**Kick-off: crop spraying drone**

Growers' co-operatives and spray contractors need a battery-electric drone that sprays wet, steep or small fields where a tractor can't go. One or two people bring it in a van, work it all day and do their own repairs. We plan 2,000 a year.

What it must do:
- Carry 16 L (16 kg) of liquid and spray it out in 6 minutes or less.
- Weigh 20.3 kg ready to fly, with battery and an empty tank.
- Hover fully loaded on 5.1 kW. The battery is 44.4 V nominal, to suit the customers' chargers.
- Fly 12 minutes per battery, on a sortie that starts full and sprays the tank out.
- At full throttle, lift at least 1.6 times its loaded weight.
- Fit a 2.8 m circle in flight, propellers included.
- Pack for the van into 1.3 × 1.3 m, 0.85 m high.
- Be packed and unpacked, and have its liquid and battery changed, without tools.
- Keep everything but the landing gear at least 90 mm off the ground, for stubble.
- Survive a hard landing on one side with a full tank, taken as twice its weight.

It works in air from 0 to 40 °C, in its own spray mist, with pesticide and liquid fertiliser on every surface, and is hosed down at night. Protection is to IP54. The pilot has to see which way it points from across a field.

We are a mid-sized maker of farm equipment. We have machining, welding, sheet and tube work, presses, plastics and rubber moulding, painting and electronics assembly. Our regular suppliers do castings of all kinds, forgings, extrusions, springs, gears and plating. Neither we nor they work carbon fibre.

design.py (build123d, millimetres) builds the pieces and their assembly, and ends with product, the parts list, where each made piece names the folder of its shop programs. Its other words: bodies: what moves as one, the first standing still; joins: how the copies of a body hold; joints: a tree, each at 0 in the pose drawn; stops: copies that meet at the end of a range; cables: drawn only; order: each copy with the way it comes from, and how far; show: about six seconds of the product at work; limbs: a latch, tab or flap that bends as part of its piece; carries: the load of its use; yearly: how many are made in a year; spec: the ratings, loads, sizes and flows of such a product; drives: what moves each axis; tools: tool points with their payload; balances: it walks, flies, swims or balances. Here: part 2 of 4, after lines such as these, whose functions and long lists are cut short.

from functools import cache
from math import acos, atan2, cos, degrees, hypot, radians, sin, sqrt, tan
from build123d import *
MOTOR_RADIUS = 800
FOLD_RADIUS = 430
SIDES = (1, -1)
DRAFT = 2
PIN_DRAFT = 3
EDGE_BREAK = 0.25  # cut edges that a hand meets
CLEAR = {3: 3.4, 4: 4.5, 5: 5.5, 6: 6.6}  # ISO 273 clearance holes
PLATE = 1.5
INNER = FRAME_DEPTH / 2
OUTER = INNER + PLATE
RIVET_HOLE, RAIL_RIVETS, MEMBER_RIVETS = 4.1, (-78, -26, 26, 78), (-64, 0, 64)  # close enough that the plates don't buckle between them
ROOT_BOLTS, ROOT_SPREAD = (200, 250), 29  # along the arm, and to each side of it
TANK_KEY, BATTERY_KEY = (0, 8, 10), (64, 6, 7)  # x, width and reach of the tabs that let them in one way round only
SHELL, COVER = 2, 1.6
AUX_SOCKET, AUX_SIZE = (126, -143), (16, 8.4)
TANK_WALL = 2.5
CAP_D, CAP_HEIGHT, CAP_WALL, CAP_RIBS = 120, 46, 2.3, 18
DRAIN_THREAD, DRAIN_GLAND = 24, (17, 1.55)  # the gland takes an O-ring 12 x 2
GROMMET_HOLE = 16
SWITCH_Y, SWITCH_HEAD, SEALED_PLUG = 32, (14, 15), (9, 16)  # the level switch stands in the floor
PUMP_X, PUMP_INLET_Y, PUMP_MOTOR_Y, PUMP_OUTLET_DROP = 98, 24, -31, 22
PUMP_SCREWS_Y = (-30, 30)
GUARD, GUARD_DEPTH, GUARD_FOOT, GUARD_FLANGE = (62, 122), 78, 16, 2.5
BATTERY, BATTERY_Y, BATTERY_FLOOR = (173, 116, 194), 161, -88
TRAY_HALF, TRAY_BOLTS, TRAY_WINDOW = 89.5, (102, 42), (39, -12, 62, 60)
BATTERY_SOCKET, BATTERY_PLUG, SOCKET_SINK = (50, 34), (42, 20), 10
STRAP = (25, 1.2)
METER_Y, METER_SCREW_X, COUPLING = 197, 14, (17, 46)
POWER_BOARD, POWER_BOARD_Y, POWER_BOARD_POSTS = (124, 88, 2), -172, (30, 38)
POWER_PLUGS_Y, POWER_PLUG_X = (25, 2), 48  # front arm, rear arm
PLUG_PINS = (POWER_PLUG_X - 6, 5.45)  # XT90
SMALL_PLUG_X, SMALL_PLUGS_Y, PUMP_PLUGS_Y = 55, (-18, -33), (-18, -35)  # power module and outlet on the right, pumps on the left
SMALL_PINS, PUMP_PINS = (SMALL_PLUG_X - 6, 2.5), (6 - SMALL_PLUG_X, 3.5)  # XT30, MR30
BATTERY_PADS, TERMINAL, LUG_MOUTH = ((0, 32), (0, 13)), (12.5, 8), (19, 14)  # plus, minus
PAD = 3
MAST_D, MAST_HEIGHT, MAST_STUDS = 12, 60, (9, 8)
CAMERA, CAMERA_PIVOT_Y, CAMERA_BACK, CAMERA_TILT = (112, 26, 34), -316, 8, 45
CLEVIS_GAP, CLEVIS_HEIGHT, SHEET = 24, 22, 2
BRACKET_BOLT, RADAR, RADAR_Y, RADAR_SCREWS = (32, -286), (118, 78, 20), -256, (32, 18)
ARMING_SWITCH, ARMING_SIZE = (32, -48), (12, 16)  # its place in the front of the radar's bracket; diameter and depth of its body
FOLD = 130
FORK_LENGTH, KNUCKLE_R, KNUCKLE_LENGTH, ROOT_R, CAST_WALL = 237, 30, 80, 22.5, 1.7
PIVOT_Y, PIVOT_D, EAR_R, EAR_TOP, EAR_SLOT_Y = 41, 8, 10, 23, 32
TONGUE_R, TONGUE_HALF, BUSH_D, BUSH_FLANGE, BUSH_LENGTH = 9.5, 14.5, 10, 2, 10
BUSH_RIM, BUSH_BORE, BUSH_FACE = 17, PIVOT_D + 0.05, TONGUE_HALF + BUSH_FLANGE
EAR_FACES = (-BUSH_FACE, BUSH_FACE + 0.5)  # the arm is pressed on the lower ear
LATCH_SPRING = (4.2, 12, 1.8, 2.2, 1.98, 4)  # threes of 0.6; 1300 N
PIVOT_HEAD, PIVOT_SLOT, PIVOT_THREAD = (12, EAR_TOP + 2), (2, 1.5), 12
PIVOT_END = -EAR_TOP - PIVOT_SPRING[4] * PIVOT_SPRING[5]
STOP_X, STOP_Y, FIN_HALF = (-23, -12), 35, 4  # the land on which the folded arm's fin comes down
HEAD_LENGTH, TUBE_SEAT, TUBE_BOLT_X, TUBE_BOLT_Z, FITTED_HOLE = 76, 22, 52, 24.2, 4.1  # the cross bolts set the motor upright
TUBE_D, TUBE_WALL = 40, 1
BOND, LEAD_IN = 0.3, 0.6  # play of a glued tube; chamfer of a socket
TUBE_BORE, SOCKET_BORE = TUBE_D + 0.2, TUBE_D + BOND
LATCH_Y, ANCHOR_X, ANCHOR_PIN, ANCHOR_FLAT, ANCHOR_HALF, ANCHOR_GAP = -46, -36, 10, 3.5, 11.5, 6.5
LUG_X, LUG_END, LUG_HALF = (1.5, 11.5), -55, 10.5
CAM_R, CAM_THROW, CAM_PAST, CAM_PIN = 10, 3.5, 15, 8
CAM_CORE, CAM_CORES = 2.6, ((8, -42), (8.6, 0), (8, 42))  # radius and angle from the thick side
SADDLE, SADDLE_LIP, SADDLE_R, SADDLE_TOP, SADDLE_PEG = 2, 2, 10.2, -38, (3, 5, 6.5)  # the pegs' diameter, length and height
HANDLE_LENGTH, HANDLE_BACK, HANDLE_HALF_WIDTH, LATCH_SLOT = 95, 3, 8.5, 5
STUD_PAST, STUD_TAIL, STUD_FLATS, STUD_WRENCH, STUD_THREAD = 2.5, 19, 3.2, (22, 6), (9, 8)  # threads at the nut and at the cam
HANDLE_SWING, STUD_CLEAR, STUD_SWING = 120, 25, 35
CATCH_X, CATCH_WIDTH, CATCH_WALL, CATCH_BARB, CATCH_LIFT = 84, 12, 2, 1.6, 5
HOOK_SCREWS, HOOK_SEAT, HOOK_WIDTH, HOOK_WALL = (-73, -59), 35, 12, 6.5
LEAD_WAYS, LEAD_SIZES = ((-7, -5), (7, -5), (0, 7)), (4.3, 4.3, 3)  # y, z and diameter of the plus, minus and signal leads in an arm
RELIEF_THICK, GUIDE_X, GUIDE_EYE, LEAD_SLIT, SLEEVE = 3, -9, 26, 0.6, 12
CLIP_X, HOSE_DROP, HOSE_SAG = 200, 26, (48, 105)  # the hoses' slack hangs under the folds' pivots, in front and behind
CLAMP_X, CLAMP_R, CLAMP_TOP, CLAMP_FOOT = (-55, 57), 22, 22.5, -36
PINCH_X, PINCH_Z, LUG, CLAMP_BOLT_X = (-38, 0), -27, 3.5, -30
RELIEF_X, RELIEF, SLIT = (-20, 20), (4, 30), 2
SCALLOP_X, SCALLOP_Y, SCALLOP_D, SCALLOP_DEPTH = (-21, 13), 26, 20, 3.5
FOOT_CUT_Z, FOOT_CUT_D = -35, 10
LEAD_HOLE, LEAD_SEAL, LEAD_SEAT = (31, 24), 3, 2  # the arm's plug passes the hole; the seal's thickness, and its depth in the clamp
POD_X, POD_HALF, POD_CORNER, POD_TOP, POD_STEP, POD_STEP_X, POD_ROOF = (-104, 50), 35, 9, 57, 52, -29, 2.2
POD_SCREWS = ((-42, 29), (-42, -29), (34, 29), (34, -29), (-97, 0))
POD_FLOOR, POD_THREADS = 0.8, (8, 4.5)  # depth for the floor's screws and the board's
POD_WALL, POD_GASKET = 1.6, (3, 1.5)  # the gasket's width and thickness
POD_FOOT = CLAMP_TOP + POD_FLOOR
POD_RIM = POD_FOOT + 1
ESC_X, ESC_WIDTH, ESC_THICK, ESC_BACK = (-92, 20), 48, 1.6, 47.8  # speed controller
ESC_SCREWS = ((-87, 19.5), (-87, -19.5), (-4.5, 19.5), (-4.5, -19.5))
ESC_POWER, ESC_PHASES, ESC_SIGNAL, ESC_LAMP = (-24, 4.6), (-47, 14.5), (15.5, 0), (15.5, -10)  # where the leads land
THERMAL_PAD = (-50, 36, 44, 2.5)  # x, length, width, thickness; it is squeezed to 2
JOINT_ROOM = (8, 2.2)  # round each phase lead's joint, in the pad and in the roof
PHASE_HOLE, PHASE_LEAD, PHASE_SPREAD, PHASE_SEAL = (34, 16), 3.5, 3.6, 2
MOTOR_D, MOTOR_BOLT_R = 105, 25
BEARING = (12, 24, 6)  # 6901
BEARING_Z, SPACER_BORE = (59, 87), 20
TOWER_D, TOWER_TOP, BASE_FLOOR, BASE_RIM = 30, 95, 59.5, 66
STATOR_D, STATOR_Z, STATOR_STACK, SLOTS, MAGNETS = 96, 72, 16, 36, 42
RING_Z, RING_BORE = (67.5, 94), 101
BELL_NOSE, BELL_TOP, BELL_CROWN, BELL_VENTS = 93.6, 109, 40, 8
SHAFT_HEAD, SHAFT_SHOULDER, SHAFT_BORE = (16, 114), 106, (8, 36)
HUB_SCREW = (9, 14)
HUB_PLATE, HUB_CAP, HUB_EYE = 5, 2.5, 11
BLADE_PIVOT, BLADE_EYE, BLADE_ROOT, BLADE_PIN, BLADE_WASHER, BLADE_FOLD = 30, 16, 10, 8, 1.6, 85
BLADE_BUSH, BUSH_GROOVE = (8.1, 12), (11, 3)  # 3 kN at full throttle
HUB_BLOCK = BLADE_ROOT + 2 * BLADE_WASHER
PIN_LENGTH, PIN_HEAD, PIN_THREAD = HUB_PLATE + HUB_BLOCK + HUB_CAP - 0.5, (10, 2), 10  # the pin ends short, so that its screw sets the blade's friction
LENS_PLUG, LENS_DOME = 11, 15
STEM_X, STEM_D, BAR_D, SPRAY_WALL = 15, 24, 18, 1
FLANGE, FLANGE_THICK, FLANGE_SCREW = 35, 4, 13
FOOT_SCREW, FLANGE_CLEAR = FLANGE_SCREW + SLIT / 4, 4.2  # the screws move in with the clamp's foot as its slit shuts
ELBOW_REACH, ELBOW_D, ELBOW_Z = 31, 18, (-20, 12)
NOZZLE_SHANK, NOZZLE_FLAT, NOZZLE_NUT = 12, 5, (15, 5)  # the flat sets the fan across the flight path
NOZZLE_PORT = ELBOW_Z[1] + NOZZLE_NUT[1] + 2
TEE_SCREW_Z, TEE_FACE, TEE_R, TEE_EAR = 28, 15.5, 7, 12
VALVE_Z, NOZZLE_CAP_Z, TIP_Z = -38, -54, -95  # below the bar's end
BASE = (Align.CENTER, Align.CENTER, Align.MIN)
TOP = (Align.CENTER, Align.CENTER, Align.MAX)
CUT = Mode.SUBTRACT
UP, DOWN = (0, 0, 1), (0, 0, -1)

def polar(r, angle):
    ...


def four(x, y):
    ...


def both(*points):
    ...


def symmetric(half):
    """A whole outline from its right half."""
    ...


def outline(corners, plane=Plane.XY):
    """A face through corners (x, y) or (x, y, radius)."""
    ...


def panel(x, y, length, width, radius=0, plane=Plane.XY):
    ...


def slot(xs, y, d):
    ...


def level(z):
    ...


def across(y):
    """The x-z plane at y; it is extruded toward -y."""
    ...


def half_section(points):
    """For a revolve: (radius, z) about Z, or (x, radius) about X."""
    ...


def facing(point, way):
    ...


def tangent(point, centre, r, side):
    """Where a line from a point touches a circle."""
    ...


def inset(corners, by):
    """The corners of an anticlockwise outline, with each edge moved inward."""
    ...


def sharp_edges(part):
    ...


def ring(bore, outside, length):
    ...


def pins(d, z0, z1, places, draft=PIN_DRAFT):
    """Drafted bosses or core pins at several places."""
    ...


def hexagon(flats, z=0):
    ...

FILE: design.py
# ================================================================ battery bay and avionics
TRAY_LENGTH, TRAY_NOTCH = BATTERY[1] - 4, 12
TRAY_TAB = (22, 28)  # reach and width of the four ears
TRAY_DEPTH = -OUTER - BATTERY_FLOOR


def make_battery_tray():
    """Its floor's upper face is z = 0."""
    t, x = PLATE, TRAY_HALF
    lower = [(x + TRAY_TAB[0], TRAY_DEPTH - t), (x + t, TRAY_DEPTH - t, t), (x + t, -t, 2 * t)]
    upper = [(x + TRAY_TAB[0], TRAY_DEPTH), (x, TRAY_DEPTH, 2 * t), (x, 0, t)]
    with BuildPart() as part:
        extrude(outline([*symmetric(lower[::-1])[:3], *upper, *symmetric(upper)[3:], *symmetric(lower[::-1])[3:]], Plane.XZ), TRAY_LENGTH / 2, both=True)
        extrude(panel(0, TRAY_DEPTH, TRAY_LENGTH - 2 * TRAY_TAB[1], 2 * TRAY_NOTCH, 3, Plane.YZ), 2 * x, both=True, mode=CUT)
        for window in both(TRAY_WINDOW):
            extrude(panel(*window, 8), -t, mode=CUT)
        chamfer([e for e in sharp_edges(part.part) if e.length > 1.1 * t], EDGE_BREAK)
        with Locations(*four(*TRAY_BOLTS), *both((METER_SCREW_X, METER_Y - BATTERY_Y))):
            Hole(CLEAR[4] / 2)
    return part.part


def make_battery_strap():
    width, t = STRAP
    low, high = -PLATE, BATTERY[2]
    loop = symmetric([(TRAY_HALF + PLATE, low, 3), (TRAY_HALF + PLATE, TRAY_DEPTH - TRAY_NOTCH, 20), (BATTERY[0] / 2, high, 6)])
    with BuildPart() as part:
        extrude(outline(inset(loop, -t), Plane.XZ), width / 2, both=True)
        extrude(outline(loop, Plane.XZ), width / 2, both=True, mode=CUT)
    return part.part


def make_battery():
    length, width, height = BATTERY
    with BuildPart() as part:
        extrude(panel(0, height / 2, length, height, 7, Plane.XZ), width / 2, both=True)
        extrude(panel(0, 0, length - 40, width - 14, 6), 6, mode=CUT)
        extrude(outline(symmetric([(44, height - 1), (38, height + 30, 10)]), Plane.YZ), 9, both=True)
        extrude(outline(symmetric([(33, height), (29, height + 21, 5)]), Plane.YZ), 9, both=True, mode=CUT)
        extrude(panel(BATTERY_KEY[0], -width / 2, BATTERY_KEY[1] + 8, 12), height, mode=CUT)
        extrude(panel(*BATTERY_SOCKET, *BATTERY_PLUG, 4, level(height)), -SOCKET_SINK, mode=CUT)
    return part.part


def make_unit(length, width, height, radius=5):
    """A sealed electronics case."""
    with BuildPart() as part:
        extrude(panel(0, 0, length, width, radius), height)
        chamfer(part.faces().sort_by(Axis.Z)[-1].edges(), 1)
    return part.part


def make_receiver():
    with BuildPart() as part:
        add(make_unit(56, 48, 22))
        with Locations((0, 0, 22)):
            Cylinder(16, 6, mode=CUT)
            Cylinder(6, 3, align=TOP)
    return part.part


def make_damper_pad():
    with BuildPart() as part:
        extrude(panel(0, 0, 44, 30, 4), PAD)
    return part.part


def make_antenna_mast():
    r, low, high = MAST_D / 2, -MAST_STUDS[0], MAST_HEIGHT + MAST_STUDS[1]
    with BuildPart() as part:
        revolve(half_section([(0, low), (2, low), (2.5, low + 0.5), (2.5, 0), (r, 0), (r, MAST_HEIGHT), (2.5, MAST_HEIGHT), (2.5, high - 0.5), (2, high), (0, high)]), Axis.Z)
    return part.part


def make_satellite_antenna():
    with BuildPart() as part:
        revolve(half_section([(0, 9), (2.5, 9), (2.5, 0), (28, 0), (28, 14, 6), (0, 14)]), Axis.Z)
    return part.part


def make_rod_antenna():
    with BuildPart() as part:
        revolve(half_section([(0, 9), (3, 9), (3, 0), (7, 0), (7, -48), (5.5, -54), (4.5, -184, 3), (0, -184)]), Axis.Z)
    return part.part


def make_camera():
    """With two lamps; the origin is on its pivot."""
    width, depth, height = CAMERA
    front = -CAMERA_BACK - depth
    with BuildPart() as part:
        extrude(panel(0, 0, width, height, 12, across(-CAMERA_BACK)), depth)
        extrude(outline([(-CAMERA_BACK, -5.5), (5.5, -5.5, 5.4), (5.5, 5.5, 5.4), (-CAMERA_BACK, 5.5)], Plane.YZ), CLEVIS_GAP / 2, both=True)
        with Locations(Plane.YZ):
            Cylinder(2.1, CLEVIS_GAP, mode=CUT)
        with Locations(across(front)):
            Cylinder(9, 3, align=BASE)
            with Locations(*both((36, 0))):
                Cylinder(8, 4, align=TOP, mode=CUT)
    return part.part


def make_camera_lamp():
    with BuildPart() as part:
        revolve(half_section([(0, -4), (8, -4), (8, 2, 2.5), (0, 2)]), Axis.Z)
    return part.part


def make_radar():
    """Hangs from z = 0."""
    with BuildPart() as part:
        extrude(panel(0, 0, *RADAR[:2], 10), -RADAR[2])
        chamfer(part.faces().sort_by(Axis.Z)[0].edges(), 4)
        with Locations(*four(*RADAR_SCREWS)):
            Cylinder(1.5, 8, align=TOP, mode=CUT)
    return part.part


def make_arming_switch():
    """Its collar bears on z = 0."""
    d, depth = ARMING_SIZE
    with BuildPart() as part:
        revolve(half_section([(0, -depth), (d / 2 + 0.04, -depth), (d / 2 + 0.04, 0), (7.5, 0), (7.5, 2), (4.5, 2), (4.5, 5), (0, 5)]), Axis.Z)
    return part.part


def make_power_board():
    with BuildPart() as part:
        extrude(panel(0, 0, *POWER_BOARD[:2], 4), POWER_BOARD[2])
        for d, places in ((3.2, four(*POWER_BOARD_POSTS)), (6.4, BATTERY_PADS), (3.8, [(x, row + y) for row in POWER_PLUGS_Y for x, y in four(*PLUG_PINS)]),
                          (1.9, [(SMALL_PINS[0], row + s * SMALL_PINS[1]) for row in SMALL_PLUGS_Y for s in SIDES]), (1.9, [(PUMP_PINS[0], row + s * PUMP_PINS[1]) for row in PUMP_PLUGS_Y for s in (-1, 0, 1)])):
            with Locations(*places):
                Hole(d / 2)
    return part.part


def make_battery_terminal():
    """Soldered into the board, whose upper face is z = 0."""
    d, height = TERMINAL
    with BuildPart() as part:
        revolve(half_section([(0, -3), (3.15, -3), (3.15, 0), (d / 2, 0), (d / 2, height), (3, height), (3, 0.8), (0, 0.8)]), Axis.Z)
    return part.part


def make_cable_lug():
    x, z = LUG_MOUTH
    with BuildPart() as part:
        extrude(slot((0, 4), 0, 12), 2)
        revolve(Plane(origin=(x, 0, z), x_dir=(0, 1, 0), z_dir=(1, 0, 1)) * half_section([(0, -17.5), (1.2, -17.5), (4.5, -13), (4.5, 0), (3, 0), (3, -12), (0, -12)]), Axis((x, 0, z), (1, 0, 1)))
        Hole(3.2)
    return part.part


def make_accessory_socket():
    """Its collar bears on z = 0."""
    length, width = AUX_SIZE
    with BuildPart() as part:
        extrude(panel(0, 0, length + 0.08, width + 0.08, 1.5), 12)
        extrude(panel(0, 0, length + 3, width + 3, 2), -5)
        extrude(panel(0, 0, length - 5.6, width - 3.2, 1, level(-5)), 4.5, mode=CUT)
    return part.part


def make_plug(length, width, height):
    """A mated pair of keyed power plugs, lying along x."""
    with BuildPart() as part:
        extrude(outline([(-width / 2, 0), (width / 2, 0), (width / 2, 0.7 * height), (width / 2 - 0.3 * height, height), (-width / 2, height)], Plane.YZ.offset(-8)), length)
    return part.part


# ================================================================ spray circuit, bought
PUMP_TOP, PUMP_FLOOR = -4, COVER - GUARD_DEPTH
PUMP_MOTOR_Z, PUMP_END, PUMP_INLET, PUMP_SOCKET_DROP, SWITCH_SOCKET = -42, 54, 10.5, 10, 9


def make_pump():
    """Diaphragm pump under the tank's floor, which is z = 0: inlet up, outlet to the rear."""
    inlet = (0, PUMP_INLET_Y)
    with BuildPart() as part:
        extrude(panel(0, 0, 52, 108, 12, level(PUMP_FLOOR)), PUMP_MOTOR_Z - PUMP_FLOOR)
        extrude(panel(0, PUMP_INLET_Y + 2, 52, 56, 12, level(PUMP_MOTOR_Z)), PUMP_TOP - PUMP_MOTOR_Z)
        with Locations((0, PUMP_MOTOR_Y, PUMP_MOTOR_Z)):
            Cylinder(18, 22, align=BASE)
        with Locations((*inlet, PUMP_TOP)):
            Cylinder(PUMP_INLET / 2, 7.5, align=BASE)
        with Locations(facing((0, PUMP_END, -PUMP_OUTLET_DROP), (0, 1, 0))):
            Cylinder(3.25, 15, align=BASE)
        with Locations(facing((0, PUMP_END, -PUMP_OUTLET_DROP - PUMP_SOCKET_DROP), (0, 1, 0))):
            Cylinder(3, 5, align=TOP, mode=CUT)
        with Locations((*inlet, -PUMP_OUTLET_DROP - 4)):
            Cylinder(4, 50, align=BASE, mode=CUT)
        with Locations(facing((*inlet, -PUMP_OUTLET_DROP), (0, 1, 0))):
            Cylinder(2.2, 50, align=BASE, mode=CUT)
        with Locations(*((0, y, PUMP_FLOOR) for y in PUMP_SCREWS_Y)):
            Cylinder(2, 9, align=BASE, mode=CUT)
        with Locations((0, PUMP_MOTOR_Y, PUMP_MOTOR_Z - 10)):
            Cylinder(2.53, 40, align=BASE, mode=CUT)
    return part.part


def make_pump_rotor():
    with BuildPart() as part:
        revolve(half_section([(0, -9), (2.5, -9), (2.5, 22.1), (18.5, 22.1), (18.5, 1), (21.5, 1), (21.5, 27, 2), (0, 27)]), Axis.Z)
    return part.part


def make_strainer():
    """A grommet for the tank's floor, with a mesh dome whose ports reach down to the floor; the pump's inlet is pushed into it."""
    r, bore = GROMMET_HOLE / 2, PUMP_INLET / 2 - 0.3
    with BuildPart() as part:
        revolve(half_section([(bore, -2), (r + 3, -2), (r + 3, 0), (r + 0.5, 0), (r + 0.5, TANK_WALL), (r + 1, TANK_WALL + 0.5), (r - 0.5, 6), (r - 0.5, 20, 3), (0, 20), (0, 18), (bore, 18)]), Axis.Z)
        for plane in (Plane.XZ, Plane.YZ):
            extrude(panel(0, TANK_WALL + 7, 4, 12, 1, plane), 2 * r, both=True, mode=CUT)
    return part.part


def make_level_switch():
    with BuildPart() as part:
        revolve(half_section([(0, -45), (7, -45), (7, -6), (5, -6), (5, 3), (0, 3)]), Axis.Z)
        extrude(panel(0, 0, SWITCH_HEAD[0] + 6, SWITCH_HEAD[0], 3, level(3)), SWITCH_HEAD[1] - 3)
        with Locations(facing((0, -SWITCH_HEAD[0] / 2, SWITCH_SOCKET), (0, -1, 0))):
            Cylinder(3, 5, align=TOP, mode=CUT)
    return part.part


def make_sealed_plug():
    d, length = SEALED_PLUG
    with BuildPart() as part:
        revolve(half_section([(0, -5), (2.7, -5), (3.03, -4.5), (3.03, 0), (d / 2, 0), (d / 2, length - 5), (d / 2 - 1.5, length), (0, length)]), Axis.Z)
    return part.part


def make_switch_seal():
    """The switch's nut swells it behind the tank's wall."""
    r = GROMMET_HOLE / 2
    with BuildPart() as part:
        revolve(half_section([(5, -6), (r - 0.5, -6), (r + 1.2, -TANK_WALL - 0.5), (r + 0.7, -TANK_WALL), (r + 0.7, 0), (r + 4, 0), (r + 4, 3), (5, 3)]), Axis.Z)
    return part.part


def make_vent():
    with BuildPart() as part:
        revolve(half_section([(2, -6), (5.5, -6), (7, -CAP_WALL - 0.5), (6.5, -CAP_WALL), (6.5, 0), (9, 0), (9, 5, 1.5), (2, 5)]), Axis.Z)
    return part.part


def make_drain_valve():
    with BuildPart() as part:
        revolve(half_section([(3.5, DRAIN_THREAD), (6, DRAIN_THREAD), (6, 0), (10, 0), (10, -8), (12, -10), (12, -30), (7, -38), (5.5, -48), (3.5, -48)]), Axis.Z)
    return part.part


METER = (64, 36, 26)


def make_flow_meter():
    """Two channels: in from below, out at the ends. Hangs from z = 0."""
    length, width, height = METER
    with BuildPart() as part:
        extrude(panel(0, 0, length, width, 4), -height)
        with Locations(*both((20, 0, -height))):
            Cylinder(7, 12, align=TOP)
        with Locations(Plane.YZ * Pos(0, -16)):
            Cylinder(7, length + 24)
        with Locations(*both((20, 0, -13))):
            Cylinder(4, 30, align=TOP, mode=CUT)
        with Locations(*(facing((s * 20, 0, -16), (s, 0, 0)) for s in SIDES)):
            Cylinder(3.9, 30, align=BASE, mode=CUT)
        with Locations(*both((METER_SCREW_X, 0))):
            Cylinder(2, 8, align=TOP, mode=CUT)
    return part.part


def make_hose_coupling():
    """Both halves shut when they are parted; its stem goes up from z = 0 into a port."""
    d, length = COUPLING
    with BuildPart() as part:
        revolve(half_section([(2.8, 14), (4.02, 14), (4.02, 0), (6.5, 0), (6.5, -12), (d / 2, -13), (d / 2, -30), (6.5, -31), (6.5, -length), (2.8, -length)]), Axis.Z)
    return part.part


def make_hose_tee(branch):
    """Push-in tee: branches along x, an 8 mm inlet up z, and a screw eye below whose back is y = 0."""
    with BuildPart() as part:
        with Locations(Plane.YZ * Pos(TEE_R, 0)):
            Cylinder(TEE_R - 0.5, 42)
        with Locations((0, TEE_R, 0)):
            Cylinder(TEE_R - 0.2, 22, align=BASE)
        extrude(panel(0, -TEE_EAR + 3, 10, 16, 3, across(5)), 5)
        with Locations(Plane.YZ * Pos(TEE_R, 0)):
            Cylinder(branch / 2, 42, mode=CUT)
        with Locations((0, TEE_R, 0)):
            Cylinder(4.05, 22, align=BASE, mode=CUT)
        with Locations(Plane.XZ * Pos(0, -TEE_EAR)):
            Cylinder(1.65, 20, mode=CUT)
    return part.part


def make_nozzle_body():
    """With a diaphragm anti-drip valve toward +x and a push-in port on top; the origin is the bar's end."""
    low, high = ELBOW_Z
    with BuildPart() as part:
        extrude(nozzle_shank(), high - low - 2)
        revolve(half_section([(0, NOZZLE_PORT), (NOZZLE_FLAT, NOZZLE_PORT), (NOZZLE_FLAT, low), (9.5, low), (9.5, NOZZLE_CAP_Z), (8, NOZZLE_CAP_Z), (8, NOZZLE_CAP_Z - 16), (0, NOZZLE_CAP_Z - 16)]), Axis.Z)
        revolve(Pos(0, 0, VALVE_Z) * half_section([(0, 0), (0, 8), (14, 8), (14, 16, 2), (30, 16, 4), (30, 7), (41, 6, 2), (41, 0)]), Axis((0, 0, VALVE_Z), (1, 0, 0)))
        Hole(3.05)
    return part.part


def make_nozzle_nut():
    with BuildPart() as part:
        extrude(hexagon(NOZZLE_NUT[0]), NOZZLE_NUT[1])
        Hole(NOZZLE_FLAT)
    return part.part


def make_nozzle_cap():
    """A quarter turn locks it on the body's bayonet, whose lugs are not drawn"""
    with BuildPart() as part:
        revolve(half_section([(8, 0), (12, 0), (15.5, -9, 8), (15.5, -20, 10), (9, -34), (5, -34), (5, -19), (8, -19)]), Axis.Z)
    return part.part


def make_nozzle_tip():
    top, end = -16, TIP_Z - NOZZLE_CAP_Z
    with BuildPart() as part:
        revolve(half_section([(2.5, top), (7.9, top), (7.9, top - 3), (4.9, top - 3), (4.9, end, 2), (0.45, end), (0.45, end + 3), (2.5, end + 5)]), Axis.Z)
    return part.part


def make_hose_clip():
    """Snaps on the arm, which lies along x."""
    with BuildPart() as part:
        with BuildSketch(Plane.YZ):
            Circle(TUBE_D / 2 + 1.5)
            with Locations((0, -HOSE_DROP)):
                Circle(5.8)
                Circle(4.2, mode=CUT)
            Circle(TUBE_D / 2, mode=CUT)
        extrude(amount=3, both=True)
    return part.part


# ================================================================ arm fold
CAM_CENTRE = polar(CAM_THROW, 180 + CAM_PAST)
CAM_X, SEAT_Y = LUG_X[1] + SADDLE + CAM_R - CAM_CENTRE[0], LATCH_Y + CAM_CENTRE[1]
FORK_SKIN = [(-FORK_LENGTH, ROOT_R), (-KNUCKLE_LENGTH - 15, ROOT_R + 2.4), (-KNUCKLE_LENGTH, KNUCKLE_R - 1), (0, KNUCKLE_R)]
FORK_BORE = [(x, r - CAST_WALL - 0.3 * (x == 0)) for x, r in FORK_SKIN]
HEAD_SKIN = [(0, KNUCKLE_R), (TUBE_SEAT - 6, KNUCKLE_R - 0.4), (TUBE_SEAT + 5, 23), (HEAD_LENGTH - 8, 22.2), (HEAD_LENGTH, 21.8)]
NUT_SEAT = -ANCHOR_FLAT - LATCH_SPRING[4] * LATCH_SPRING[5]  # along the stud, from the anchor pin
STUD_STOP_Y = LATCH_Y + Vector(0.4 - STUD_TAIL, 2).rotate(Axis.Z, -STUD_SWING).Y  # where the stud's tail lands


def ear_gap(root, reach):
    """As cast, widening from the fork's axis toward y = reach."""
    mouth = root + abs(reach) * tan(radians(1.4))
    return outline([(0, -root), (reach, -mouth), (reach, mouth), (0, root)], Plane.YZ)


def ear_plan(centre, r, roots):
    """A round end whose flanks run to two points on the fork."""
    side = 1 if centre[1] > 0 else -1
    with BuildSketch() as sketch:
        with Locations(centre):
            Circle(r)
        add(outline([roots[0], roots[1], tangent(roots[1], centre, r, side), centre, tangent(roots[0], centre, r, -side)][::side]))
    return sketch.sketch


PIVOT_GAP, ANCHOR_EARS = BUSH_FACE - 1.6, ((ANCHOR_X - 16, -20), (ANCHOR_X + 32, -20))


def make_hinge_fork(machined=True):
    pivot, anchor, roots = (0, PIVOT_Y), (ANCHOR_X, LATCH_Y), [(r - FOLD_RADIUS, s * ROOT_SPREAD) for r in ROOT_BOLTS for s in SIDES]
    with BuildPart() as part:
        with BuildSketch() as ear:
            with Locations(pivot):
                Circle(EAR_R)
            add(outline([(-0.5, 8), (-0.5, PIVOT_Y), tangent((-56, 14), pivot, EAR_R, -1), (-56, 14), (-56, 8)]))
        extrude(ear.sketch, EAR_TOP, taper=1.5)
        extrude(ear_gap(PIVOT_GAP, 60), 60, both=True, mode=CUT)
        extrude(ear_plan(anchor, ANCHOR_PIN / 2 + 3.4, ANCHOR_EARS), ANCHOR_HALF, taper=DRAFT)
        extrude(ear_gap(ANCHOR_GAP - 0.8, -60), 60, both=True, mode=CUT)
        add(pins(10, INNER, 0, roots, 1.5))
        for r in ROOT_BOLTS:
            extrude(panel(r - FOLD_RADIUS, 0, 4, 2 * ROOT_SPREAD), INNER, taper=1.5)
        mirror(about=Plane.XY)
        extrude(panel(sum(STOP_X) / 2, 0, STOP_X[1] - STOP_X[0], 2 * BUSH_FACE + 2, plane=across(STOP_Y)), 16, taper=-5 * PIN_DRAFT)
        extrude(panel(ANCHOR_X - 12, 0, 5, 2.4, plane=across(STUD_STOP_Y)), -10, taper=-PIN_DRAFT)  # stops the stud
        revolve(half_section([(-FORK_LENGTH, 0), *FORK_SKIN, (0, 0)]), Axis.X)
        for s in SIDES:
            extrude(level(s * 16) * slot((STOP_X[0] + 1, STOP_X[1] - 2.5), KNUCKLE_R - 1.5, 3.6), s * EAR_TOP, taper=-PIN_DRAFT, mode=CUT)  # cores behind the land
        add(pins(8.5, HOOK_SEAT, 20, [(x, 0) for x in HOOK_SCREWS]))
        revolve(half_section([(-FORK_LENGTH, 0), *FORK_BORE, (0, 0)]), Axis.X, mode=CUT)
        for s in SIDES:
            add(pins(CLEAR[5], 0, s * INNER, roots, 1.5), mode=CUT)
        if machined:
            for z in (EAR_FACES[0], EAR_FACES[1] - LATCH_SLOT):
                extrude(panel(0, EAR_SLOT_Y + 20, 120, 40, plane=level(z)), LATCH_SLOT, mode=CUT)
            with Locations(pivot):
                Hole(PIVOT_D / 2)
                Cylinder(PIVOT_HEAD[0] / 2, EAR_TOP, align=BASE, mode=CUT)
            with Locations(anchor):
                Hole(ANCHOR_PIN / 2)
            with Locations(*((x, 0, HOOK_SEAT) for x in HOOK_SCREWS)):
                Cylinder(2, 14, align=TOP, mode=CUT)
        else:
            for s, d in zip(SIDES, (PIVOT_HEAD[0], PIVOT_D)):
                add(pins(d - 1.6, s * PIVOT_GAP, s * EAR_TOP, [pivot]) + pins(ANCHOR_PIN - 1.6, s * (ANCHOR_GAP - 1), s * ANCHOR_HALF, [anchor]), mode=CUT)
    return part.part


def head_core(machined):
    r = SOCKET_BORE / 2
    socket = [(TUBE_SEAT, r), (HEAD_LENGTH - 2.3, r)] if machined else [(TUBE_SEAT, r - 1.5), (HEAD_LENGTH - 3.6, r - 0.35)]
    mouth = [(0, KNUCKLE_R - 2), (1.6, KNUCKLE_R - 3.4, 2)]  # rounded for the leads
    return half_section([(0, 0), *mouth, (TUBE_SEAT - 7.5, KNUCKLE_R - 4), (TUBE_SEAT - 1.5, 22), (TUBE_SEAT - 1.4, 18.4), (TUBE_SEAT, 18.3), *socket, (HEAD_LENGTH, r + LEAD_IN), (HEAD_LENGTH, 0)])


def latch_lug():
    """The upper half."""
    with BuildPart() as part:
        extrude(outline([(LUG_X[0], -24), (LUG_X[0], -36), (LUG_X[0] + 3.5, LUG_END), (LUG_X[1], LUG_END), (LUG_X[1], -24)]), LUG_HALF, taper=DRAFT)
    return part.part


SADDLE_PEGS = [(LUG_X[1], SEAT_Y, s * SADDLE_PEG[2]) for s in SIDES]


def make_arm_head(machined=True):
    pivot = (0, PIVOT_Y)
    fin = [tuple(Vector(x, y - PIVOT_Y).rotate(Axis.Z, -FOLD) + Vector(pivot))[:2] for x, y in ((STOP_X[0] + 1, STOP_Y + 4), (STOP_X[0] + 1, STOP_Y), (-2, STOP_Y))]
    with BuildPart() as part:
        with BuildSketch() as tongue:
            with Locations(pivot):
                Circle(TONGUE_R)
            add(outline([(1, PIVOT_Y - 5), (1.5, 18), (20, 18), (7.5, PIVOT_Y + 2)]))
        extrude(tongue.sketch, TONGUE_HALF, taper=DRAFT)
        extrude(outline([*fin, (2, PIVOT_Y - 5), (8, 21), (TUBE_SEAT + 6, 21)]), FIN_HALF, taper=DRAFT)
        extrude(outline([(LUG_X[0] + 2, -21), (LUG_X[0] + 2, SADDLE_TOP + 1), (LUG_X[1], SADDLE_TOP + 1), (TUBE_SEAT + 8, -21)]), FIN_HALF, taper=DRAFT)
        add(latch_lug())
        add(pins(9.5, TUBE_BOLT_Z, 0, [(TUBE_BOLT_X, 0)]))
        add(pins(4, 1.5, TONGUE_HALF, [(7.5, 31.8)]) + pins(3.4, 1.5, TONGUE_HALF, [(6.5, -32.4)]), mode=CUT)  # cores in the roots of tongue and lug
        mirror(about=Plane.XY)
        revolve(half_section([(0, 0), *HEAD_SKIN, (HEAD_LENGTH, 0)]), Axis.X)
        revolve(head_core(machined), Axis.X, mode=CUT)
        if machined:
            extrude(panel(10, LATCH_Y + 2 - 10, 20, 20), LATCH_SLOT / 2, both=True, mode=CUT)
            with Locations(pivot):
                Hole(BUSH_D / 2)
            with Locations((TUBE_BOLT_X, 0)):
                Hole(FITTED_HOLE / 2)
            with Locations(*(facing(peg, (1, 0, 0)) for peg in SADDLE_PEGS)):
                Cylinder(SADDLE_PEG[0] / 2, LUG_X[1], align=TOP, mode=CUT)
        else:
            for s in SIDES:
                add(pins(BUSH_D - 2, 0, s * TONGUE_HALF, [pivot]), mode=CUT)
    return part.part


def make_cam_saddle():
    """Both faces follow the draft of lug and cam; the lip keeps the shut cam from slipping off."""
    face, back = LUG_X[1] + SADDLE, LUG_X[1] - 1
    with BuildPart() as seat:
        with BuildSketch() as plan:
            with Locations((face + SADDLE_R, SEAT_Y)):
                Circle(SADDLE_R)
            add(panel(face + SADDLE_R, SEAT_Y + 10, 2 * SADDLE_R, 20))
        extrude(plan.sketch, LUG_HALF, taper=DRAFT)
    with BuildPart() as part:
        extrude(panel((LUG_END + 0.5 + SADDLE_TOP) / 2, 0, SADDLE_TOP - LUG_END - 0.5, 2 * HANDLE_HALF_WIDTH + 2, plane=Plane.YZ.offset(back)), face + SADDLE_LIP - back, taper=1)
        split(bisect_by=Plane.XY)
        add([seat.part, latch_lug()], mode=CUT)
        mirror(about=Plane.XY)
        extrude(panel(LATCH_Y + 2.3 - 10, 0, 20, LATCH_SLOT, plane=Plane.YZ.offset(back)), 8, taper=-1, mode=CUT)
        with Locations(*(facing(peg, (1, 0, 0)) for peg in SADDLE_PEGS)):
            Cylinder(SADDLE_PEG[0] / 2 + 0.09, SADDLE_PEG[1], align=TOP)
    return part.part


def handle_front(x):
    """y of the lever's outer face."""
    return HANDLE_BACK - 6.4 + 2.9 * x / HANDLE_LENGTH


def make_latch_handle(machined=True):
    """Its cam passes dead centre by 0.12 before the lever lands on the catch, 23 off the tube."""
    lever = [(0, 1 - CAM_R), (14, handle_front(14), 20), (HANDLE_LENGTH, handle_front(HANDLE_LENGTH), 1.5), (HANDLE_LENGTH, HANDLE_BACK, 1.5), (12, HANDLE_BACK, 20), (0, CAM_R - 2.5)]
    with BuildPart() as part:
        with BuildSketch() as plan:
            with Locations(CAM_CENTRE):
                Circle(CAM_R)
            add(outline(lever))
        extrude(plan.sketch, HANDLE_HALF_WIDTH, taper=DRAFT)
        add(pins(CAM_CORE, 0, HANDLE_HALF_WIDTH, [polar(r, 180 + CAM_PAST + angle) for r, angle in CAM_CORES], DRAFT), mode=CUT)
        mirror(about=Plane.XY)
        if machined:
            Hole(CAM_PIN / 2)
            extrude(Rot(0, 0, HANDLE_SWING - 90) * panel(2 - 15, 0, 30, 40), LATCH_SLOT / 2, both=True, mode=CUT)
        else:
            for s in SIDES:
                add(pins(CAM_PIN - 1.5, 0, s * HANDLE_HALF_WIDTH, [(0, 0)]), mode=CUT)
    return part.part


CATCH_R, FINGER_Z = (TUBE_D + BOND) / 2 + CATCH_WALL, HANDLE_HALF_WIDTH + 0.5
FINGER_ROOT, BARB_Y = -CATCH_R - 0.3, LATCH_Y + handle_front(CATCH_X - CAM_X - CATCH_WIDTH / 2) - 0.1


def make_safety_catch(drilled=True):
    """Its barb snaps over the shut lever, and a thumb lifts it; z is along the arm and y is up."""
    barb, top = FINGER_Z - 0.5 - CATCH_BARB, FINGER_Z + CATCH_WALL
    finger = [(-15, FINGER_Z), (-15, top), (BARB_Y - 5, top, 2), (BARB_Y - 11, top + 3.5), (BARB_Y - 12, top + 1.8), (BARB_Y - 5.5, FINGER_Z), (BARB_Y - 1, barb), (BARB_Y, barb), (BARB_Y, FINGER_Z)]
    post = LATCH_Y + HANDLE_BACK
    with BuildPart() as part:
        with BuildSketch() as profile:
            Circle(CATCH_R)
            add([outline(finger), panel(post / 2, 0, -post, 3), panel(CATCH_R / 2, 0, CATCH_R, 9)])
            Circle(CATCH_R - CATCH_WALL, mode=CUT)
        extrude(profile.sketch, CATCH_WIDTH / 2, taper=0.6)
        mirror(about=Plane.XY)
        if drilled:
            with Locations(facing((0, 0, 0), (1, 0, 0))):
                Cylinder(RIVET_HOLE / 2, CATCH_R, align=BASE, mode=CUT)
    return part.part


def latch_pin(d, half, hole):
    with BuildPart() as part:
        Cylinder(d / 2 - 0.02, 2 * half)
        chamfer(part.edges().filter_by(GeomType.CIRCLE), 0.5)
        with Locations(Plane.YZ):
            Hole(hole / 2)
    return part.part


def make_anchor_pin():
    """The stud slides in it, and the springs bear on its flat."""
    with BuildPart() as part:
        add(latch_pin(ANCHOR_PIN, ANCHOR_HALF, FITTED_HOLE))
        extrude(panel(0, 0, 2 * ANCHOR_PIN, 2 * ANCHOR_GAP, plane=Plane.YZ.offset(-ANCHOR_FLAT)), -ANCHOR_PIN, mode=CUT)
    return part.part


def make_cam_pin():
    """Barrel nut for the stud."""
    return latch_pin(CAM_PIN, HANDLE_HALF_WIDTH, 4)


STUD_ENDS = (-STUD_TAIL, CAM_X - ANCHOR_X + STUD_PAST)


def make_latch_stud():
    """Along z from the anchor pin; a wrench holds its flats while the lock nut sets the springs."""
    (low, high), (middle, width) = STUD_ENDS, STUD_WRENCH
    with BuildPart() as part:
        revolve(half_section([(0, low), (1.6, low), (2, low + 0.4), (2, high - 0.4), (1.6, high), (0, high)]), Axis.Z)
        for s in SIDES:
            extrude(panel(0, middle, 6, width, plane=Plane.YZ.offset(s * STUD_FLATS / 2)), s, mode=CUT)
    return part.part


def make_pivot_bolt():
    """Its head slides in the upper ear and presses on the bush; the slot holds it while its screw is tightened."""
    r, head, top, end = PIVOT_D / 2 - 0.01, PIVOT_HEAD[0] / 2 - 0.01, PIVOT_HEAD[1], PIVOT_END
    with BuildPart() as part:
        revolve(half_section([(0, top), (head - 0.5, top), (head, top - 0.5), (head, BUSH_FACE + 0.3), (head - 0.3, BUSH_FACE), (r, BUSH_FACE), (r, end + 0.3), (r - 0.3, end),
                              (2.5, end), (2.5, end + PIVOT_THREAD), (2.1, end + PIVOT_THREAD), (2.1, end + PIVOT_THREAD + 3), (0, end + PIVOT_THREAD + 4.3)]), Axis.Z)
        extrude(panel(0, 0, 2 * head + 1, PIVOT_SLOT[0], plane=level(top)), -PIVOT_SLOT[1], mode=CUT)
    return part.part


def make_pivot_bush():
    r, bore = BUSH_D / 2 + 0.02, BUSH_BORE / 2
    with BuildPart() as part:
        revolve(half_section([(bore, BUSH_FLANGE), (BUSH_RIM / 2 - LEAD_IN, BUSH_FLANGE), (BUSH_RIM / 2, BUSH_FLANGE - LEAD_IN), (BUSH_RIM / 2, 0), (r, 0), (r, 0.4 - BUSH_LENGTH), (r - 0.3, -BUSH_LENGTH), (bore, -BUSH_LENGTH)]), Axis.Z)
    return part.part


TUBE_MOTOR = MOTOR_RADIUS - FOLD_RADIUS - TUBE_SEAT  # where the motor's axis crosses the tube
TUBE_LENGTH = TUBE_MOTOR + CLAMP_X[1]

def make_arm_tube():
    with BuildPart() as part:
        with BuildSketch(Plane.YZ):
            Circle(TUBE_D / 2)
            Circle(TUBE_D / 2 - TUBE_WALL, mode=CUT)
        extrude(amount=TUBE_LENGTH)
        with Locations((TUBE_BOLT_X - TUBE_SEAT, 0), facing((TUBE_MOTOR + CLAMP_BOLT_X, 0, 0), (0, 1, 0))):
            Hole(FITTED_HOLE / 2)
        for x, side, d in ((CATCH_X - TUBE_SEAT, (0, 1, 0), RIVET_HOLE), (TUBE_MOTOR + LEAD_HOLE[0], UP, LEAD_HOLE[1])):
            with Locations(facing((x, 0, 0), side)):
                Cylinder(d / 2, TUBE_D, align=BASE, mode=CUT)
    return part.part


def lead_holes(ways, sizes, slit=LEAD_SLIT):
    """Holes with a slit outward from each, through which its lead is laid in; the slits shut as the rubber is squeezed."""
    with BuildSketch() as sketch:
        for (x, y), d in zip(ways, sizes):
            with Locations(Pos(x, y) * Rot(0, 0, degrees(atan2(y, x)))):
                Circle(d / 2)
                Rectangle(20, slit, align=(Align.MIN, Align.CENTER))
    return sketch.sketch


ARM_HOLES = [(-z, y) for y, z in LEAD_WAYS]


def make_cable_seal():
    """Plugs the fork's inner end, and its bead is squeezed in the bore"""
    r = ROOT_R - CAST_WALL
    bead = [(r + 0.05, 3), (r + 0.7, 3.2), (r + 0.7, 4.4), (r + 0.08, 5)]
    with BuildPart() as part:
        revolve(half_section([(0, -1.5), (ROOT_R - 0.5, -1.5), (ROOT_R - 0.5, 0), (r, 0), *bead, (r + 0.1, 6), (r - 2.5, 6), (r - 3, 1.5), (0, 1.5)]), Axis.Z)
        extrude(lead_holes(ARM_HOLES, LEAD_SIZES), 10, both=True, mode=CUT)
    return part.part


def make_lead_guide():
    """Keeps the leads in the middle of the fork's mouth, clear of the stop faces"""
    (x0, r0), (x1, r1), eye = *FORK_BORE[2:], GUIDE_EYE / 2
    r = r0 + (r1 - r0) * (GUIDE_X - x0) / (x1 - x0) - 0.05
    with BuildPart() as part:
        revolve(half_section([(eye, 0, 1.4), (r, 0), (r - 0.1, 6), (r - 1.2, 6), (r - 1.3, 1.3, 0.7), (eye + 3.1, 1.3, 0.7), (eye + 3, 5, 1.3), (eye + 0.1, 5, 1.3)]), Axis.Z)
    return part.part


def make_strain_relief():
    """Grips the leads in the tube's inner end"""
    with BuildPart() as part:
        Cylinder(TUBE_D / 2 - TUBE_WALL + 0.4, RELIEF_THICK, align=BASE)
        extrude(lead_holes(ARM_HOLES, LEAD_SIZES), RELIEF_THICK, mode=CUT)
    return part.part


def make_strap_hook(drilled=True):
    """Takes the transport strap round the folded arms. Drawn lying; y is up on the arm."""
    with BuildPart() as part:
        with BuildSketch() as horn:
            add(outline([(-80, 0), (-36, 0), (-36, HOOK_WALL), (-41, HOOK_WALL, 1), (-35.5, 19, 10), (-12, 31.5, 25), (11, 32), (11.5, 36), (-13, 37, 28), (-39.5, 25.5), (-49, 30), (-50.8, 27.3), (-43.5, 22),
                         (-50, HOOK_WALL, 1.5), (-80, HOOK_WALL)]))
        extrude(horn.sketch, HOOK_WIDTH / 2, taper=DRAFT)
        add(pins(3, 1, HOOK_WIDTH / 2, [(-45.5, 5.2)]), mode=CUT)
        mirror(about=Plane.XY)
        if drilled:
            with Locations(*(facing((x, 0, 0), (0, 1, 0)) for x in HOOK_SCREWS)):
                Cylinder(CLEAR[4] / 2, 2 * HOOK_WALL + 2, mode=CUT)
    return part.part


# ================================================================ motor pod
def clamp_section():
    """As extruded; the slit is sawn."""
    foot = symmetric([(FLANGE_SCREW + 4, CLAMP_FOOT, 0.8), (FLANGE_SCREW + 4, CLAMP_FOOT + 4, 0.8), (LUG, CLAMP_FOOT + 4), (LUG, -15)])
    flange = symmetric([(13, 14), (13, CLAMP_TOP - 2.5, 1.5), (POD_HALF - 2, CLAMP_TOP - 2.5, 0.8), (POD_HALF - 2, CLAMP_TOP, 0.8)])
    with BuildSketch() as sketch:
        Circle(CLAMP_R)
        add([outline(foot), outline(flange), panel(0, 0, 2 * CLAMP_R, 9)])
        Circle(TUBE_BORE / 2, mode=CUT)
    return sketch.sketch


FLANGE_HOLES = [(STEM_X + x, y) for x, y in four(FLANGE_SCREW, FOOT_SCREW)]


FOOT_CUTS = [(STEM_X + s * (FLANGE + FOOT_CUT_D) / 2, end + s * FOOT_CUT_D) for s, end in zip((-1, 1), CLAMP_X)]


def make_tube_clamp():
    with BuildPart() as part:
        extrude(Plane.YZ.offset(CLAMP_X[0]) * clamp_section(), CLAMP_X[1] - CLAMP_X[0])
        extrude(panel(0, 0, 4 * CLAMP_X[1], SLIT), CLAMP_FOOT, mode=CUT)
        with Locations(*(facing((x, 0, PINCH_Z), (0, 1, 0)) for x in PINCH_X)):
            Hole(CLEAR[4] / 2)
        with Locations(facing((CLAMP_BOLT_X, 0, 0), (0, 1, 0))):
            Hole(FITTED_HOLE / 2)
        with Locations(facing((CLAMP_X[0], 0, 0), (1, 0, 0))):
            Cone(TUBE_BORE / 2 + LEAD_IN, TUBE_BORE / 2, LEAD_IN, align=BASE, mode=CUT)
        with Locations(*POD_SCREWS[:4]):
            Hole(CLEAR[3] / 2)
        with Locations((LEAD_HOLE[0], 0, 0)):
            Cylinder(LEAD_HOLE[1] / 2, CLAMP_TOP, align=BASE, mode=CUT)
        with Locations(*((x, y, CLAMP_FOOT) for x, y in FLANGE_HOLES)):
            Cylinder(1.5, 4, align=BASE, mode=CUT)
        # the flange stays only at the pod's screws, and the foot only at the stem
        for s in SIDES:
            extrude(level(CLAMP_TOP) * slot(SCALLOP_X, s * SCALLOP_Y, SCALLOP_D), -SCALLOP_DEPTH, mode=CUT)
            for cut in FOOT_CUTS:
                extrude(across(s * LUG) * slot(cut, FOOT_CUT_Z, FOOT_CUT_D), -s * CLAMP_R, mode=CUT)
        # reliefs let each band close by itself
        with BuildSketch(Plane.XZ):
            with Locations(*((x, 0) for x in RELIEF_X)):
                SlotOverall(RELIEF[1], RELIEF[0], rotation=90)
        extrude(amount=CLAMP_R + 1, both=True, mode=CUT)
    return part.part


def pod_plan(wall=0, plane=Plane.XY):
    return panel(sum(POD_X) / 2, 0, POD_X[1] - POD_X[0] - 2 * wall, 2 * (POD_HALF - wall), POD_CORNER - wall, plane)


def floor_face():
    with BuildSketch() as sketch:
        add(pod_plan())
        with Locations(*POD_SCREWS):
            Circle(CLEAR[3] / 2, mode=CUT)
        with Locations((LEAD_HOLE[0], 0)):
            Circle(LEAD_HOLE[1] / 2, mode=CUT)
    return sketch.sketch


def make_pod_floor():
    with BuildPart() as part:
        extrude(floor_face(), POD_FLOOR)
        chamfer([e for face in part.faces().filter_by(Axis.Z) for e in face.outer_wire().edges()], EDGE_BREAK)
    return part.part


def make_pod_gasket():
    with BuildPart() as part:
        extrude(pod_plan(), POD_GASKET[1])
        extrude(pod_plan(POD_GASKET[0]), POD_GASKET[1], mode=CUT)
    return part.part


POD_WAYS, POD_LEADS = ((-2, -4.5), (-2, 4.5), (4, -3), (5, 3)), (*LEAD_SIZES, 2)  # plus, minus, signal and lamp


def make_lead_seal():
    """Reaches through the pod's floor, and shuts the pod off from the tube and from the joint under the floor"""
    with BuildPart() as part:
        Cylinder(LEAD_HOLE[1] / 2 + 0.5, LEAD_SEAL, align=BASE)
        extrude(lead_holes(POD_WAYS, POD_LEADS), LEAD_SEAL, mode=CUT)
    return part.part


PHASE_PADS = [(ESC_PHASES[0], s * ESC_PHASES[1]) for s in (-1, 0, 1)]
MOTOR_BOLTS = [polar(MOTOR_BOLT_R, 45 + 90 * k) for k in range(4)]


def pod_body(wall=0, roof=0):
    """The roof steps down at the inner end, where the thermal pad lies against it."""
    step = POD_STEP_X + wall
    with BuildPart() as part:
        extrude(pod_plan(wall, level(POD_RIM)), POD_TOP - POD_RIM - roof, taper=DRAFT)
        extrude(outline([(-120, POD_STEP - roof), (step - 2, POD_STEP - roof), (step, POD_TOP - roof), (step, 70), (-120, 70)], Plane.XZ), 50, both=True, mode=CUT)
    return part.part


def make_motor_pod(machined=True):
    inner_roof = POD_STEP - POD_ROOF
    with BuildPart() as room:
        add(pod_body(POD_WALL, POD_ROOF))
        add(pins(7, POD_RIM, POD_TOP, POD_SCREWS, DRAFT) + pins(6.5, ESC_BACK, POD_TOP, ESC_SCREWS), mode=CUT)
        for x, y in POD_SCREWS:
            extrude(panel(x, y * 1.14, 8.4, 8, plane=level(POD_TOP)) if y else panel(x - 4, y, 8, 8.4, plane=level(POD_TOP)), POD_RIM - POD_TOP, taper=DRAFT, mode=CUT)
    with BuildPart() as part:
        add(pod_body())
        with BuildSketch(level(POD_STEP)):
            with GridLocations(0, 13, 1, 4):
                with Locations((-65, 0)):
                    Rectangle(68, 2.4)
        extrude(amount=POD_TOP - POD_STEP - 0.5, taper=DRAFT)
        add(pins(6.5, POD_TOP - 0.2, inner_roof, ESC_SCREWS[:2]) + pins(JOINT_ROOM[0] + 2.6, POD_STEP + JOINT_ROOM[1] - 0.6, inner_roof, PHASE_PADS))
        add(pins(BEARING[1] - 0.5, BEARING_Z[0], POD_TOP, [(0, 0)]))  # pilots the motor and shuts its bearings in
        add([room.part, *pins(JOINT_ROOM[0], inner_roof + JOINT_ROOM[1], inner_roof, PHASE_PADS)], mode=CUT)
        add(pins(5.4, POD_FOOT, POD_RIM, POD_SCREWS))  # feet, which set the gasket's squeeze
        add(pins(18.5, BEARING_Z[0], POD_TOP - POD_ROOF, [(0, 0)]) + pins(PHASE_HOLE[1], POD_TOP, POD_TOP - POD_ROOF, [(PHASE_HOLE[0], 0)]), mode=CUT)
        add(pins(CLEAR[4], POD_TOP, POD_TOP - POD_ROOF, MOTOR_BOLTS), mode=CUT)
        if machined:
            for places, z, depth in zip((POD_SCREWS, ESC_SCREWS), (POD_FOOT, ESC_BACK), POD_THREADS):
                with Locations(*((x, y, z) for x, y in places)):
                    Cylinder(1.5, depth, align=BASE, mode=CUT)
                    Cylinder(1.25, depth + 1.2, align=BASE, mode=CUT)
    return part.part


def make_speed_controller():
    """Bare board; its parts stand on z = ESC_THICK and hang down in the pod."""
    with BuildPart() as part:
        extrude(panel(sum(ESC_X) / 2, 0, ESC_X[1] - ESC_X[0], ESC_WIDTH, 2), ESC_THICK)
        for d, places in ((3.2, ESC_SCREWS), (3.75, [(ESC_POWER[0], s * ESC_POWER[1]) for s in SIDES]), (3, PHASE_PADS)):
            with Locations(*places):
                Hole(d / 2)
    return part.part


def make_thermal_pad():
    with BuildPart() as part:
        extrude(panel(THERMAL_PAD[0], 0, *THERMAL_PAD[1:3], 2), THERMAL_PAD[3])
        with Locations(*PHASE_PADS):
            Hole(JOINT_ROOM[0] / 2)
    return part.part


PHASE_WAYS = [polar(PHASE_SPREAD, a) for a in (-120, 0, 120)]


def make_phase_seal():
    """Shuts the pod's roof round the motor's leads"""
    with BuildPart() as part:
        Cylinder(PHASE_HOLE[1] / 2 + 0.5, PHASE_SEAL, align=BASE)
        with Locations(*PHASE_WAYS):
            Hole(PHASE_LEAD / 2)
    return part.part


def make_lamp_lens():
    r = TUBE_D / 2 - TUBE_WALL - 0.1
    outside = [(r - 0.18, -LENS_PLUG), (r, 0), (CLAMP_R, 0), (CLAMP_R, 2), (r + 0.4, 2), (r - 0.2, LENS_DOME, 12.9), (0, LENS_DOME)]
    with BuildPart() as part:
        revolve(half_section([*outside, (0, LENS_DOME - 2), (r - 2.3, LENS_DOME - 2, 11), (r - 1.9, 0), (r - 1.7, -LENS_PLUG)]), Axis.Z)
    return part.part


def make_lamp():
    with BuildPart() as part:
        revolve(half_section([(0, -5), (17, -5), (17, -2), (5, -2), (5, 4, 4), (0, 4)]), Axis.Z)
    return part.part


# ================================================================ motor
BEARING_TOP = BEARING_Z[1] + BEARING[2]


def make_motor_base(machined=True):
    r, floor, stock = MOTOR_D / 2, BASE_FLOOR, 0 if machined else 0.4
    bore, tower = BEARING[1] / 2, TOWER_D / 2
    if machined:
        seat = [(tower, STATOR_Z), (tower, TOWER_TOP - 0.5), (tower - 0.5, TOWER_TOP), (10, TOWER_TOP), (10.1, BEARING_TOP), (bore, BEARING_TOP), (bore, POD_TOP + 0.4), (bore + 0.4, POD_TOP)]
    else:
        seat = [(tower + stock + 0.6, STATOR_Z), (tower + stock, TOWER_TOP), (10, TOWER_TOP), (10.1, BEARING_TOP - stock), (bore - stock - 1, BEARING_TOP - stock), (bore - stock, POD_TOP)]
    with BuildPart() as part:
        revolve(half_section([(r - 4, POD_TOP), (r, floor + 1), (r, floor + 3.9), (r - 0.2, BASE_RIM), (r - 2.2, BASE_RIM), (r - 2.5, floor + 1.5), (r - 4.5, floor), (tower + 2.4, floor), (tower + 1.8, STATOR_Z), *seat]), Axis.Z)
        add(pins(8, BASE_RIM - 0.5, floor, MOTOR_BOLTS))
        with BuildSketch(level(floor + 0.2)):
            with PolarLocations(PHASE_HOLE[0] + 1, 4):
                RectangleRounded(20, 24, 6)
        extrude(amount=-4, taper=PIN_DRAFT, mode=CUT)
        if machined:
            with Locations(*MOTOR_BOLTS):
                Hole(2)
    return part.part


def make_stator():
    """Wound stack, 36 slots."""
    r = STATOR_D / 2
    with BuildPart() as part:
        with BuildSketch():
            Circle(r)
            with PolarLocations(r, SLOTS):
                Rectangle(4, 2, mode=CUT)
            with PolarLocations(22.5, 6):
                Circle(4, mode=CUT)
            Circle(TOWER_D / 2 + 0.02, mode=CUT)
        extrude(amount=STATOR_STACK)
        revolve(half_section([(30, -4.5, 3), (r - 2.5, -4.5, 3), (r - 2.5, STATOR_STACK + 4.5, 3), (30, STATOR_STACK + 4.5, 3)]), Axis.Z)
    return part.part


def make_magnet_ring():
    """Steel sleeve with 42 magnets."""
    with BuildPart() as part:
        add(ring(RING_BORE, MOTOR_D, RING_Z[1] - RING_Z[0]))
        with BuildSketch(level(STATOR_Z - RING_Z[0] - 1)):
            with PolarLocations(STATOR_D / 2 + 0.5 + 1.2, MAGNETS):
                Rectangle(2.4, 6)
        extrude(amount=STATOR_STACK + 2)
    return part.part


HUB_SCREWS = four(*HUB_SCREW)
BELL_SKIN = [(SHAFT_HEAD[0] / 2 + 0.1, SHAFT_SHOULDER), (SHAFT_HEAD[0] / 2 + 0.3, BELL_TOP), (24.5, BELL_TOP), (25, BELL_TOP - 3), (BELL_CROWN, BELL_TOP - 4), (MOTOR_D / 2, RING_Z[1] + 2.5), (MOTOR_D / 2, RING_Z[1])]


def make_rotor_bell(machined=True):
    shaft, spigot, rim, stock = BEARING[0] / 2, RING_BORE / 2 - 0.02, RING_Z[1], 0 if machined else 0.5
    bore = [(shaft, BELL_NOSE), (shaft, SHAFT_SHOULDER)] if machined else [(shaft - 0.3, BELL_NOSE), (shaft - 1, SHAFT_SHOULDER)]
    end = [(spigot, rim - 4 + LEAD_IN), (spigot - LEAD_IN, rim - 4)] if machined else [(spigot + stock, rim - 4)]
    with BuildPart() as part:
        revolve(half_section([*bore, *BELL_SKIN, (spigot + 1.4 * stock, rim), *end, (spigot - 2, rim - 4), (spigot - 2.4, rim + 2.6), (BELL_CROWN - 0.8, BELL_TOP - 6.2),
                              (22.8, BELL_TOP - 5.4), (22.6, BELL_TOP - 3), (10.6, BELL_TOP - 3), (10.2, TOWER_TOP + 2), (8.2, TOWER_TOP + 2), (8, BELL_NOSE)]), Axis.Z)
        add(pins(7.5, BELL_TOP - 10, BELL_TOP - 1, HUB_SCREWS))
        with BuildSketch(level(BELL_TOP - 3)):
            with PolarLocations(BELL_CROWN - 2.5, BELL_VENTS):
                RectangleRounded(18, 17, 4)
        extrude(amount=-12, taper=-PIN_DRAFT, mode=CUT)
        if machined:
            with Locations(*HUB_SCREWS):
                Hole(2)
    return part.part


def make_motor_shaft():
    r, (head, top), end = BEARING[0] / 2, SHAFT_HEAD, BEARING_Z[0]
    with BuildPart() as part:
        revolve(half_section([(0, top), (head / 2 - 0.5, top), (head / 2, top - 0.5), (head / 2, SHAFT_SHOULDER), (r + 0.015, SHAFT_SHOULDER), (r + 0.015, BELL_NOSE + 1), (r, BELL_NOSE + 0.5), (r, end + 0.5),
                              (r - 0.5, end), (2.5, end), (2.5, end + 11), (2.1, end + 11), (2.1, end + 14), (0, end + 15.3)]), Axis.Z)
        d, depth = SHAFT_BORE
        revolve(half_section([(0, top), (d / 2, top), (d / 2, top - depth + d / 2 / tan(radians(59))), (0, top - depth)]), Axis.Z, mode=CUT)
    return part.part


def make_bearing_spacer():
    return ring(SPACER_BORE, BEARING[1] - 0.1, BEARING_Z[1] - BEARING_Z[0] - BEARING[2])


# ================================================================ propeller
HUB_REACH = 21


def hub_plan():
    with BuildSketch() as sketch:
        eye, corner = (BLADE_PIVOT, 0), (HUB_SCREW[0] + 8, HUB_REACH + 1)
        touch = tangent(corner, eye, HUB_EYE, -1)
        add(outline(symmetric([(corner[0], -corner[1], 3), (touch[0], -touch[1]), touch, (*corner, 3)])))
        with Locations(*both(eye)):
            Circle(HUB_EYE)
    return sketch.sketch


def hub_cap_face():
    with BuildSketch() as sketch:
        add(hub_plan())
        with Locations(*HUB_SCREWS):
            Circle(CLEAR[4] / 2, mode=CUT)
        with Locations(*both((BLADE_PIVOT, 0))):
            Circle(BLADE_PIN / 2 + 0.05, mode=CUT)
        Circle(7, mode=CUT)
    return sketch.sketch


def make_hub_cap():
    with BuildPart() as part:
        extrude(hub_cap_face(), HUB_CAP)
    return part.part


def make_propeller_hub(machined=True):
    """The flanks of the middle block stop the folded blades."""
    waist, lean = BLADE_PIVOT - BLADE_EYE / sin(radians(BLADE_FOLD)), tan(radians(90 - BLADE_FOLD))
    flank = (waist + (HUB_REACH - 2) * lean + 0.05, HUB_REACH - 2)
    with BuildPart() as part:
        extrude(hub_plan(), HUB_PLATE, taper=DRAFT)
        extrude(outline(symmetric([(flank[0], -flank[1]), (waist - 0.5, -4), (waist - 0.5, 4), flank]), level(HUB_PLATE)), HUB_BLOCK, taper=DRAFT)
        top = HUB_PLATE + HUB_BLOCK
        add(pins(SHAFT_HEAD[0] + 0.1, 0, HUB_PLATE, [(0, 0)]) + pins(20, HUB_PLATE, top, [(0, 0)]) + pins(CLEAR[4], 0, top, HUB_SCREWS, DRAFT), mode=CUT)
        if machined:
            with Locations(*both((BLADE_PIVOT, 0))):
                Hole(BLADE_PIN / 2)
    return part.part


def make_blade_pin():
    """Pressed into the hub from below; hub and cap carry it in double shear."""
    r, (head, low), top, tapped = BLADE_PIN / 2, PIN_HEAD, PIN_LENGTH, PIN_LENGTH - PIN_THREAD
    with BuildPart() as part:
        revolve(half_section([(0, -low), (head / 2, -low), (head / 2, 0), (r + 0.02, 0), (r + 0.02, HUB_PLATE - 0.5), (r - 0.02, HUB_PLATE), (r - 0.02, top - 0.3), (r - 0.32, top),
                              (2.5, top), (2.5, tapped), (2.1, tapped), (2.1, tapped - 2), (0, tapped - 3.3)]), Axis.Z)
    return part.part


def bush_section(bore):
    r, half, groove, width = BLADE_BUSH[1] / 2, BLADE_ROOT / 2, BUSH_GROOVE[0] / 2, BUSH_GROOVE[1] / 2
    return half_section([(bore / 2, -half), (r, -half), (r, -width), (groove, -width), (groove, width), (r, width), (r, half), (bore / 2, half)])


def make_blade_bush():
    """The blade is moulded round it."""
    with BuildPart() as part:
        revolve(bush_section(BLADE_BUSH[0]), Axis.Z)
    return part.part


def blade_line(row, share):
    """A point of a section's chord line, from the leading edge (0) to the trailing edge (1)."""
    radius, chord, ahead, _, pitch, rise = row
    y = chord * (ahead - share)
    return Vector(radius - BLADE_PIVOT, y, rise + y * tan(radians(pitch)))
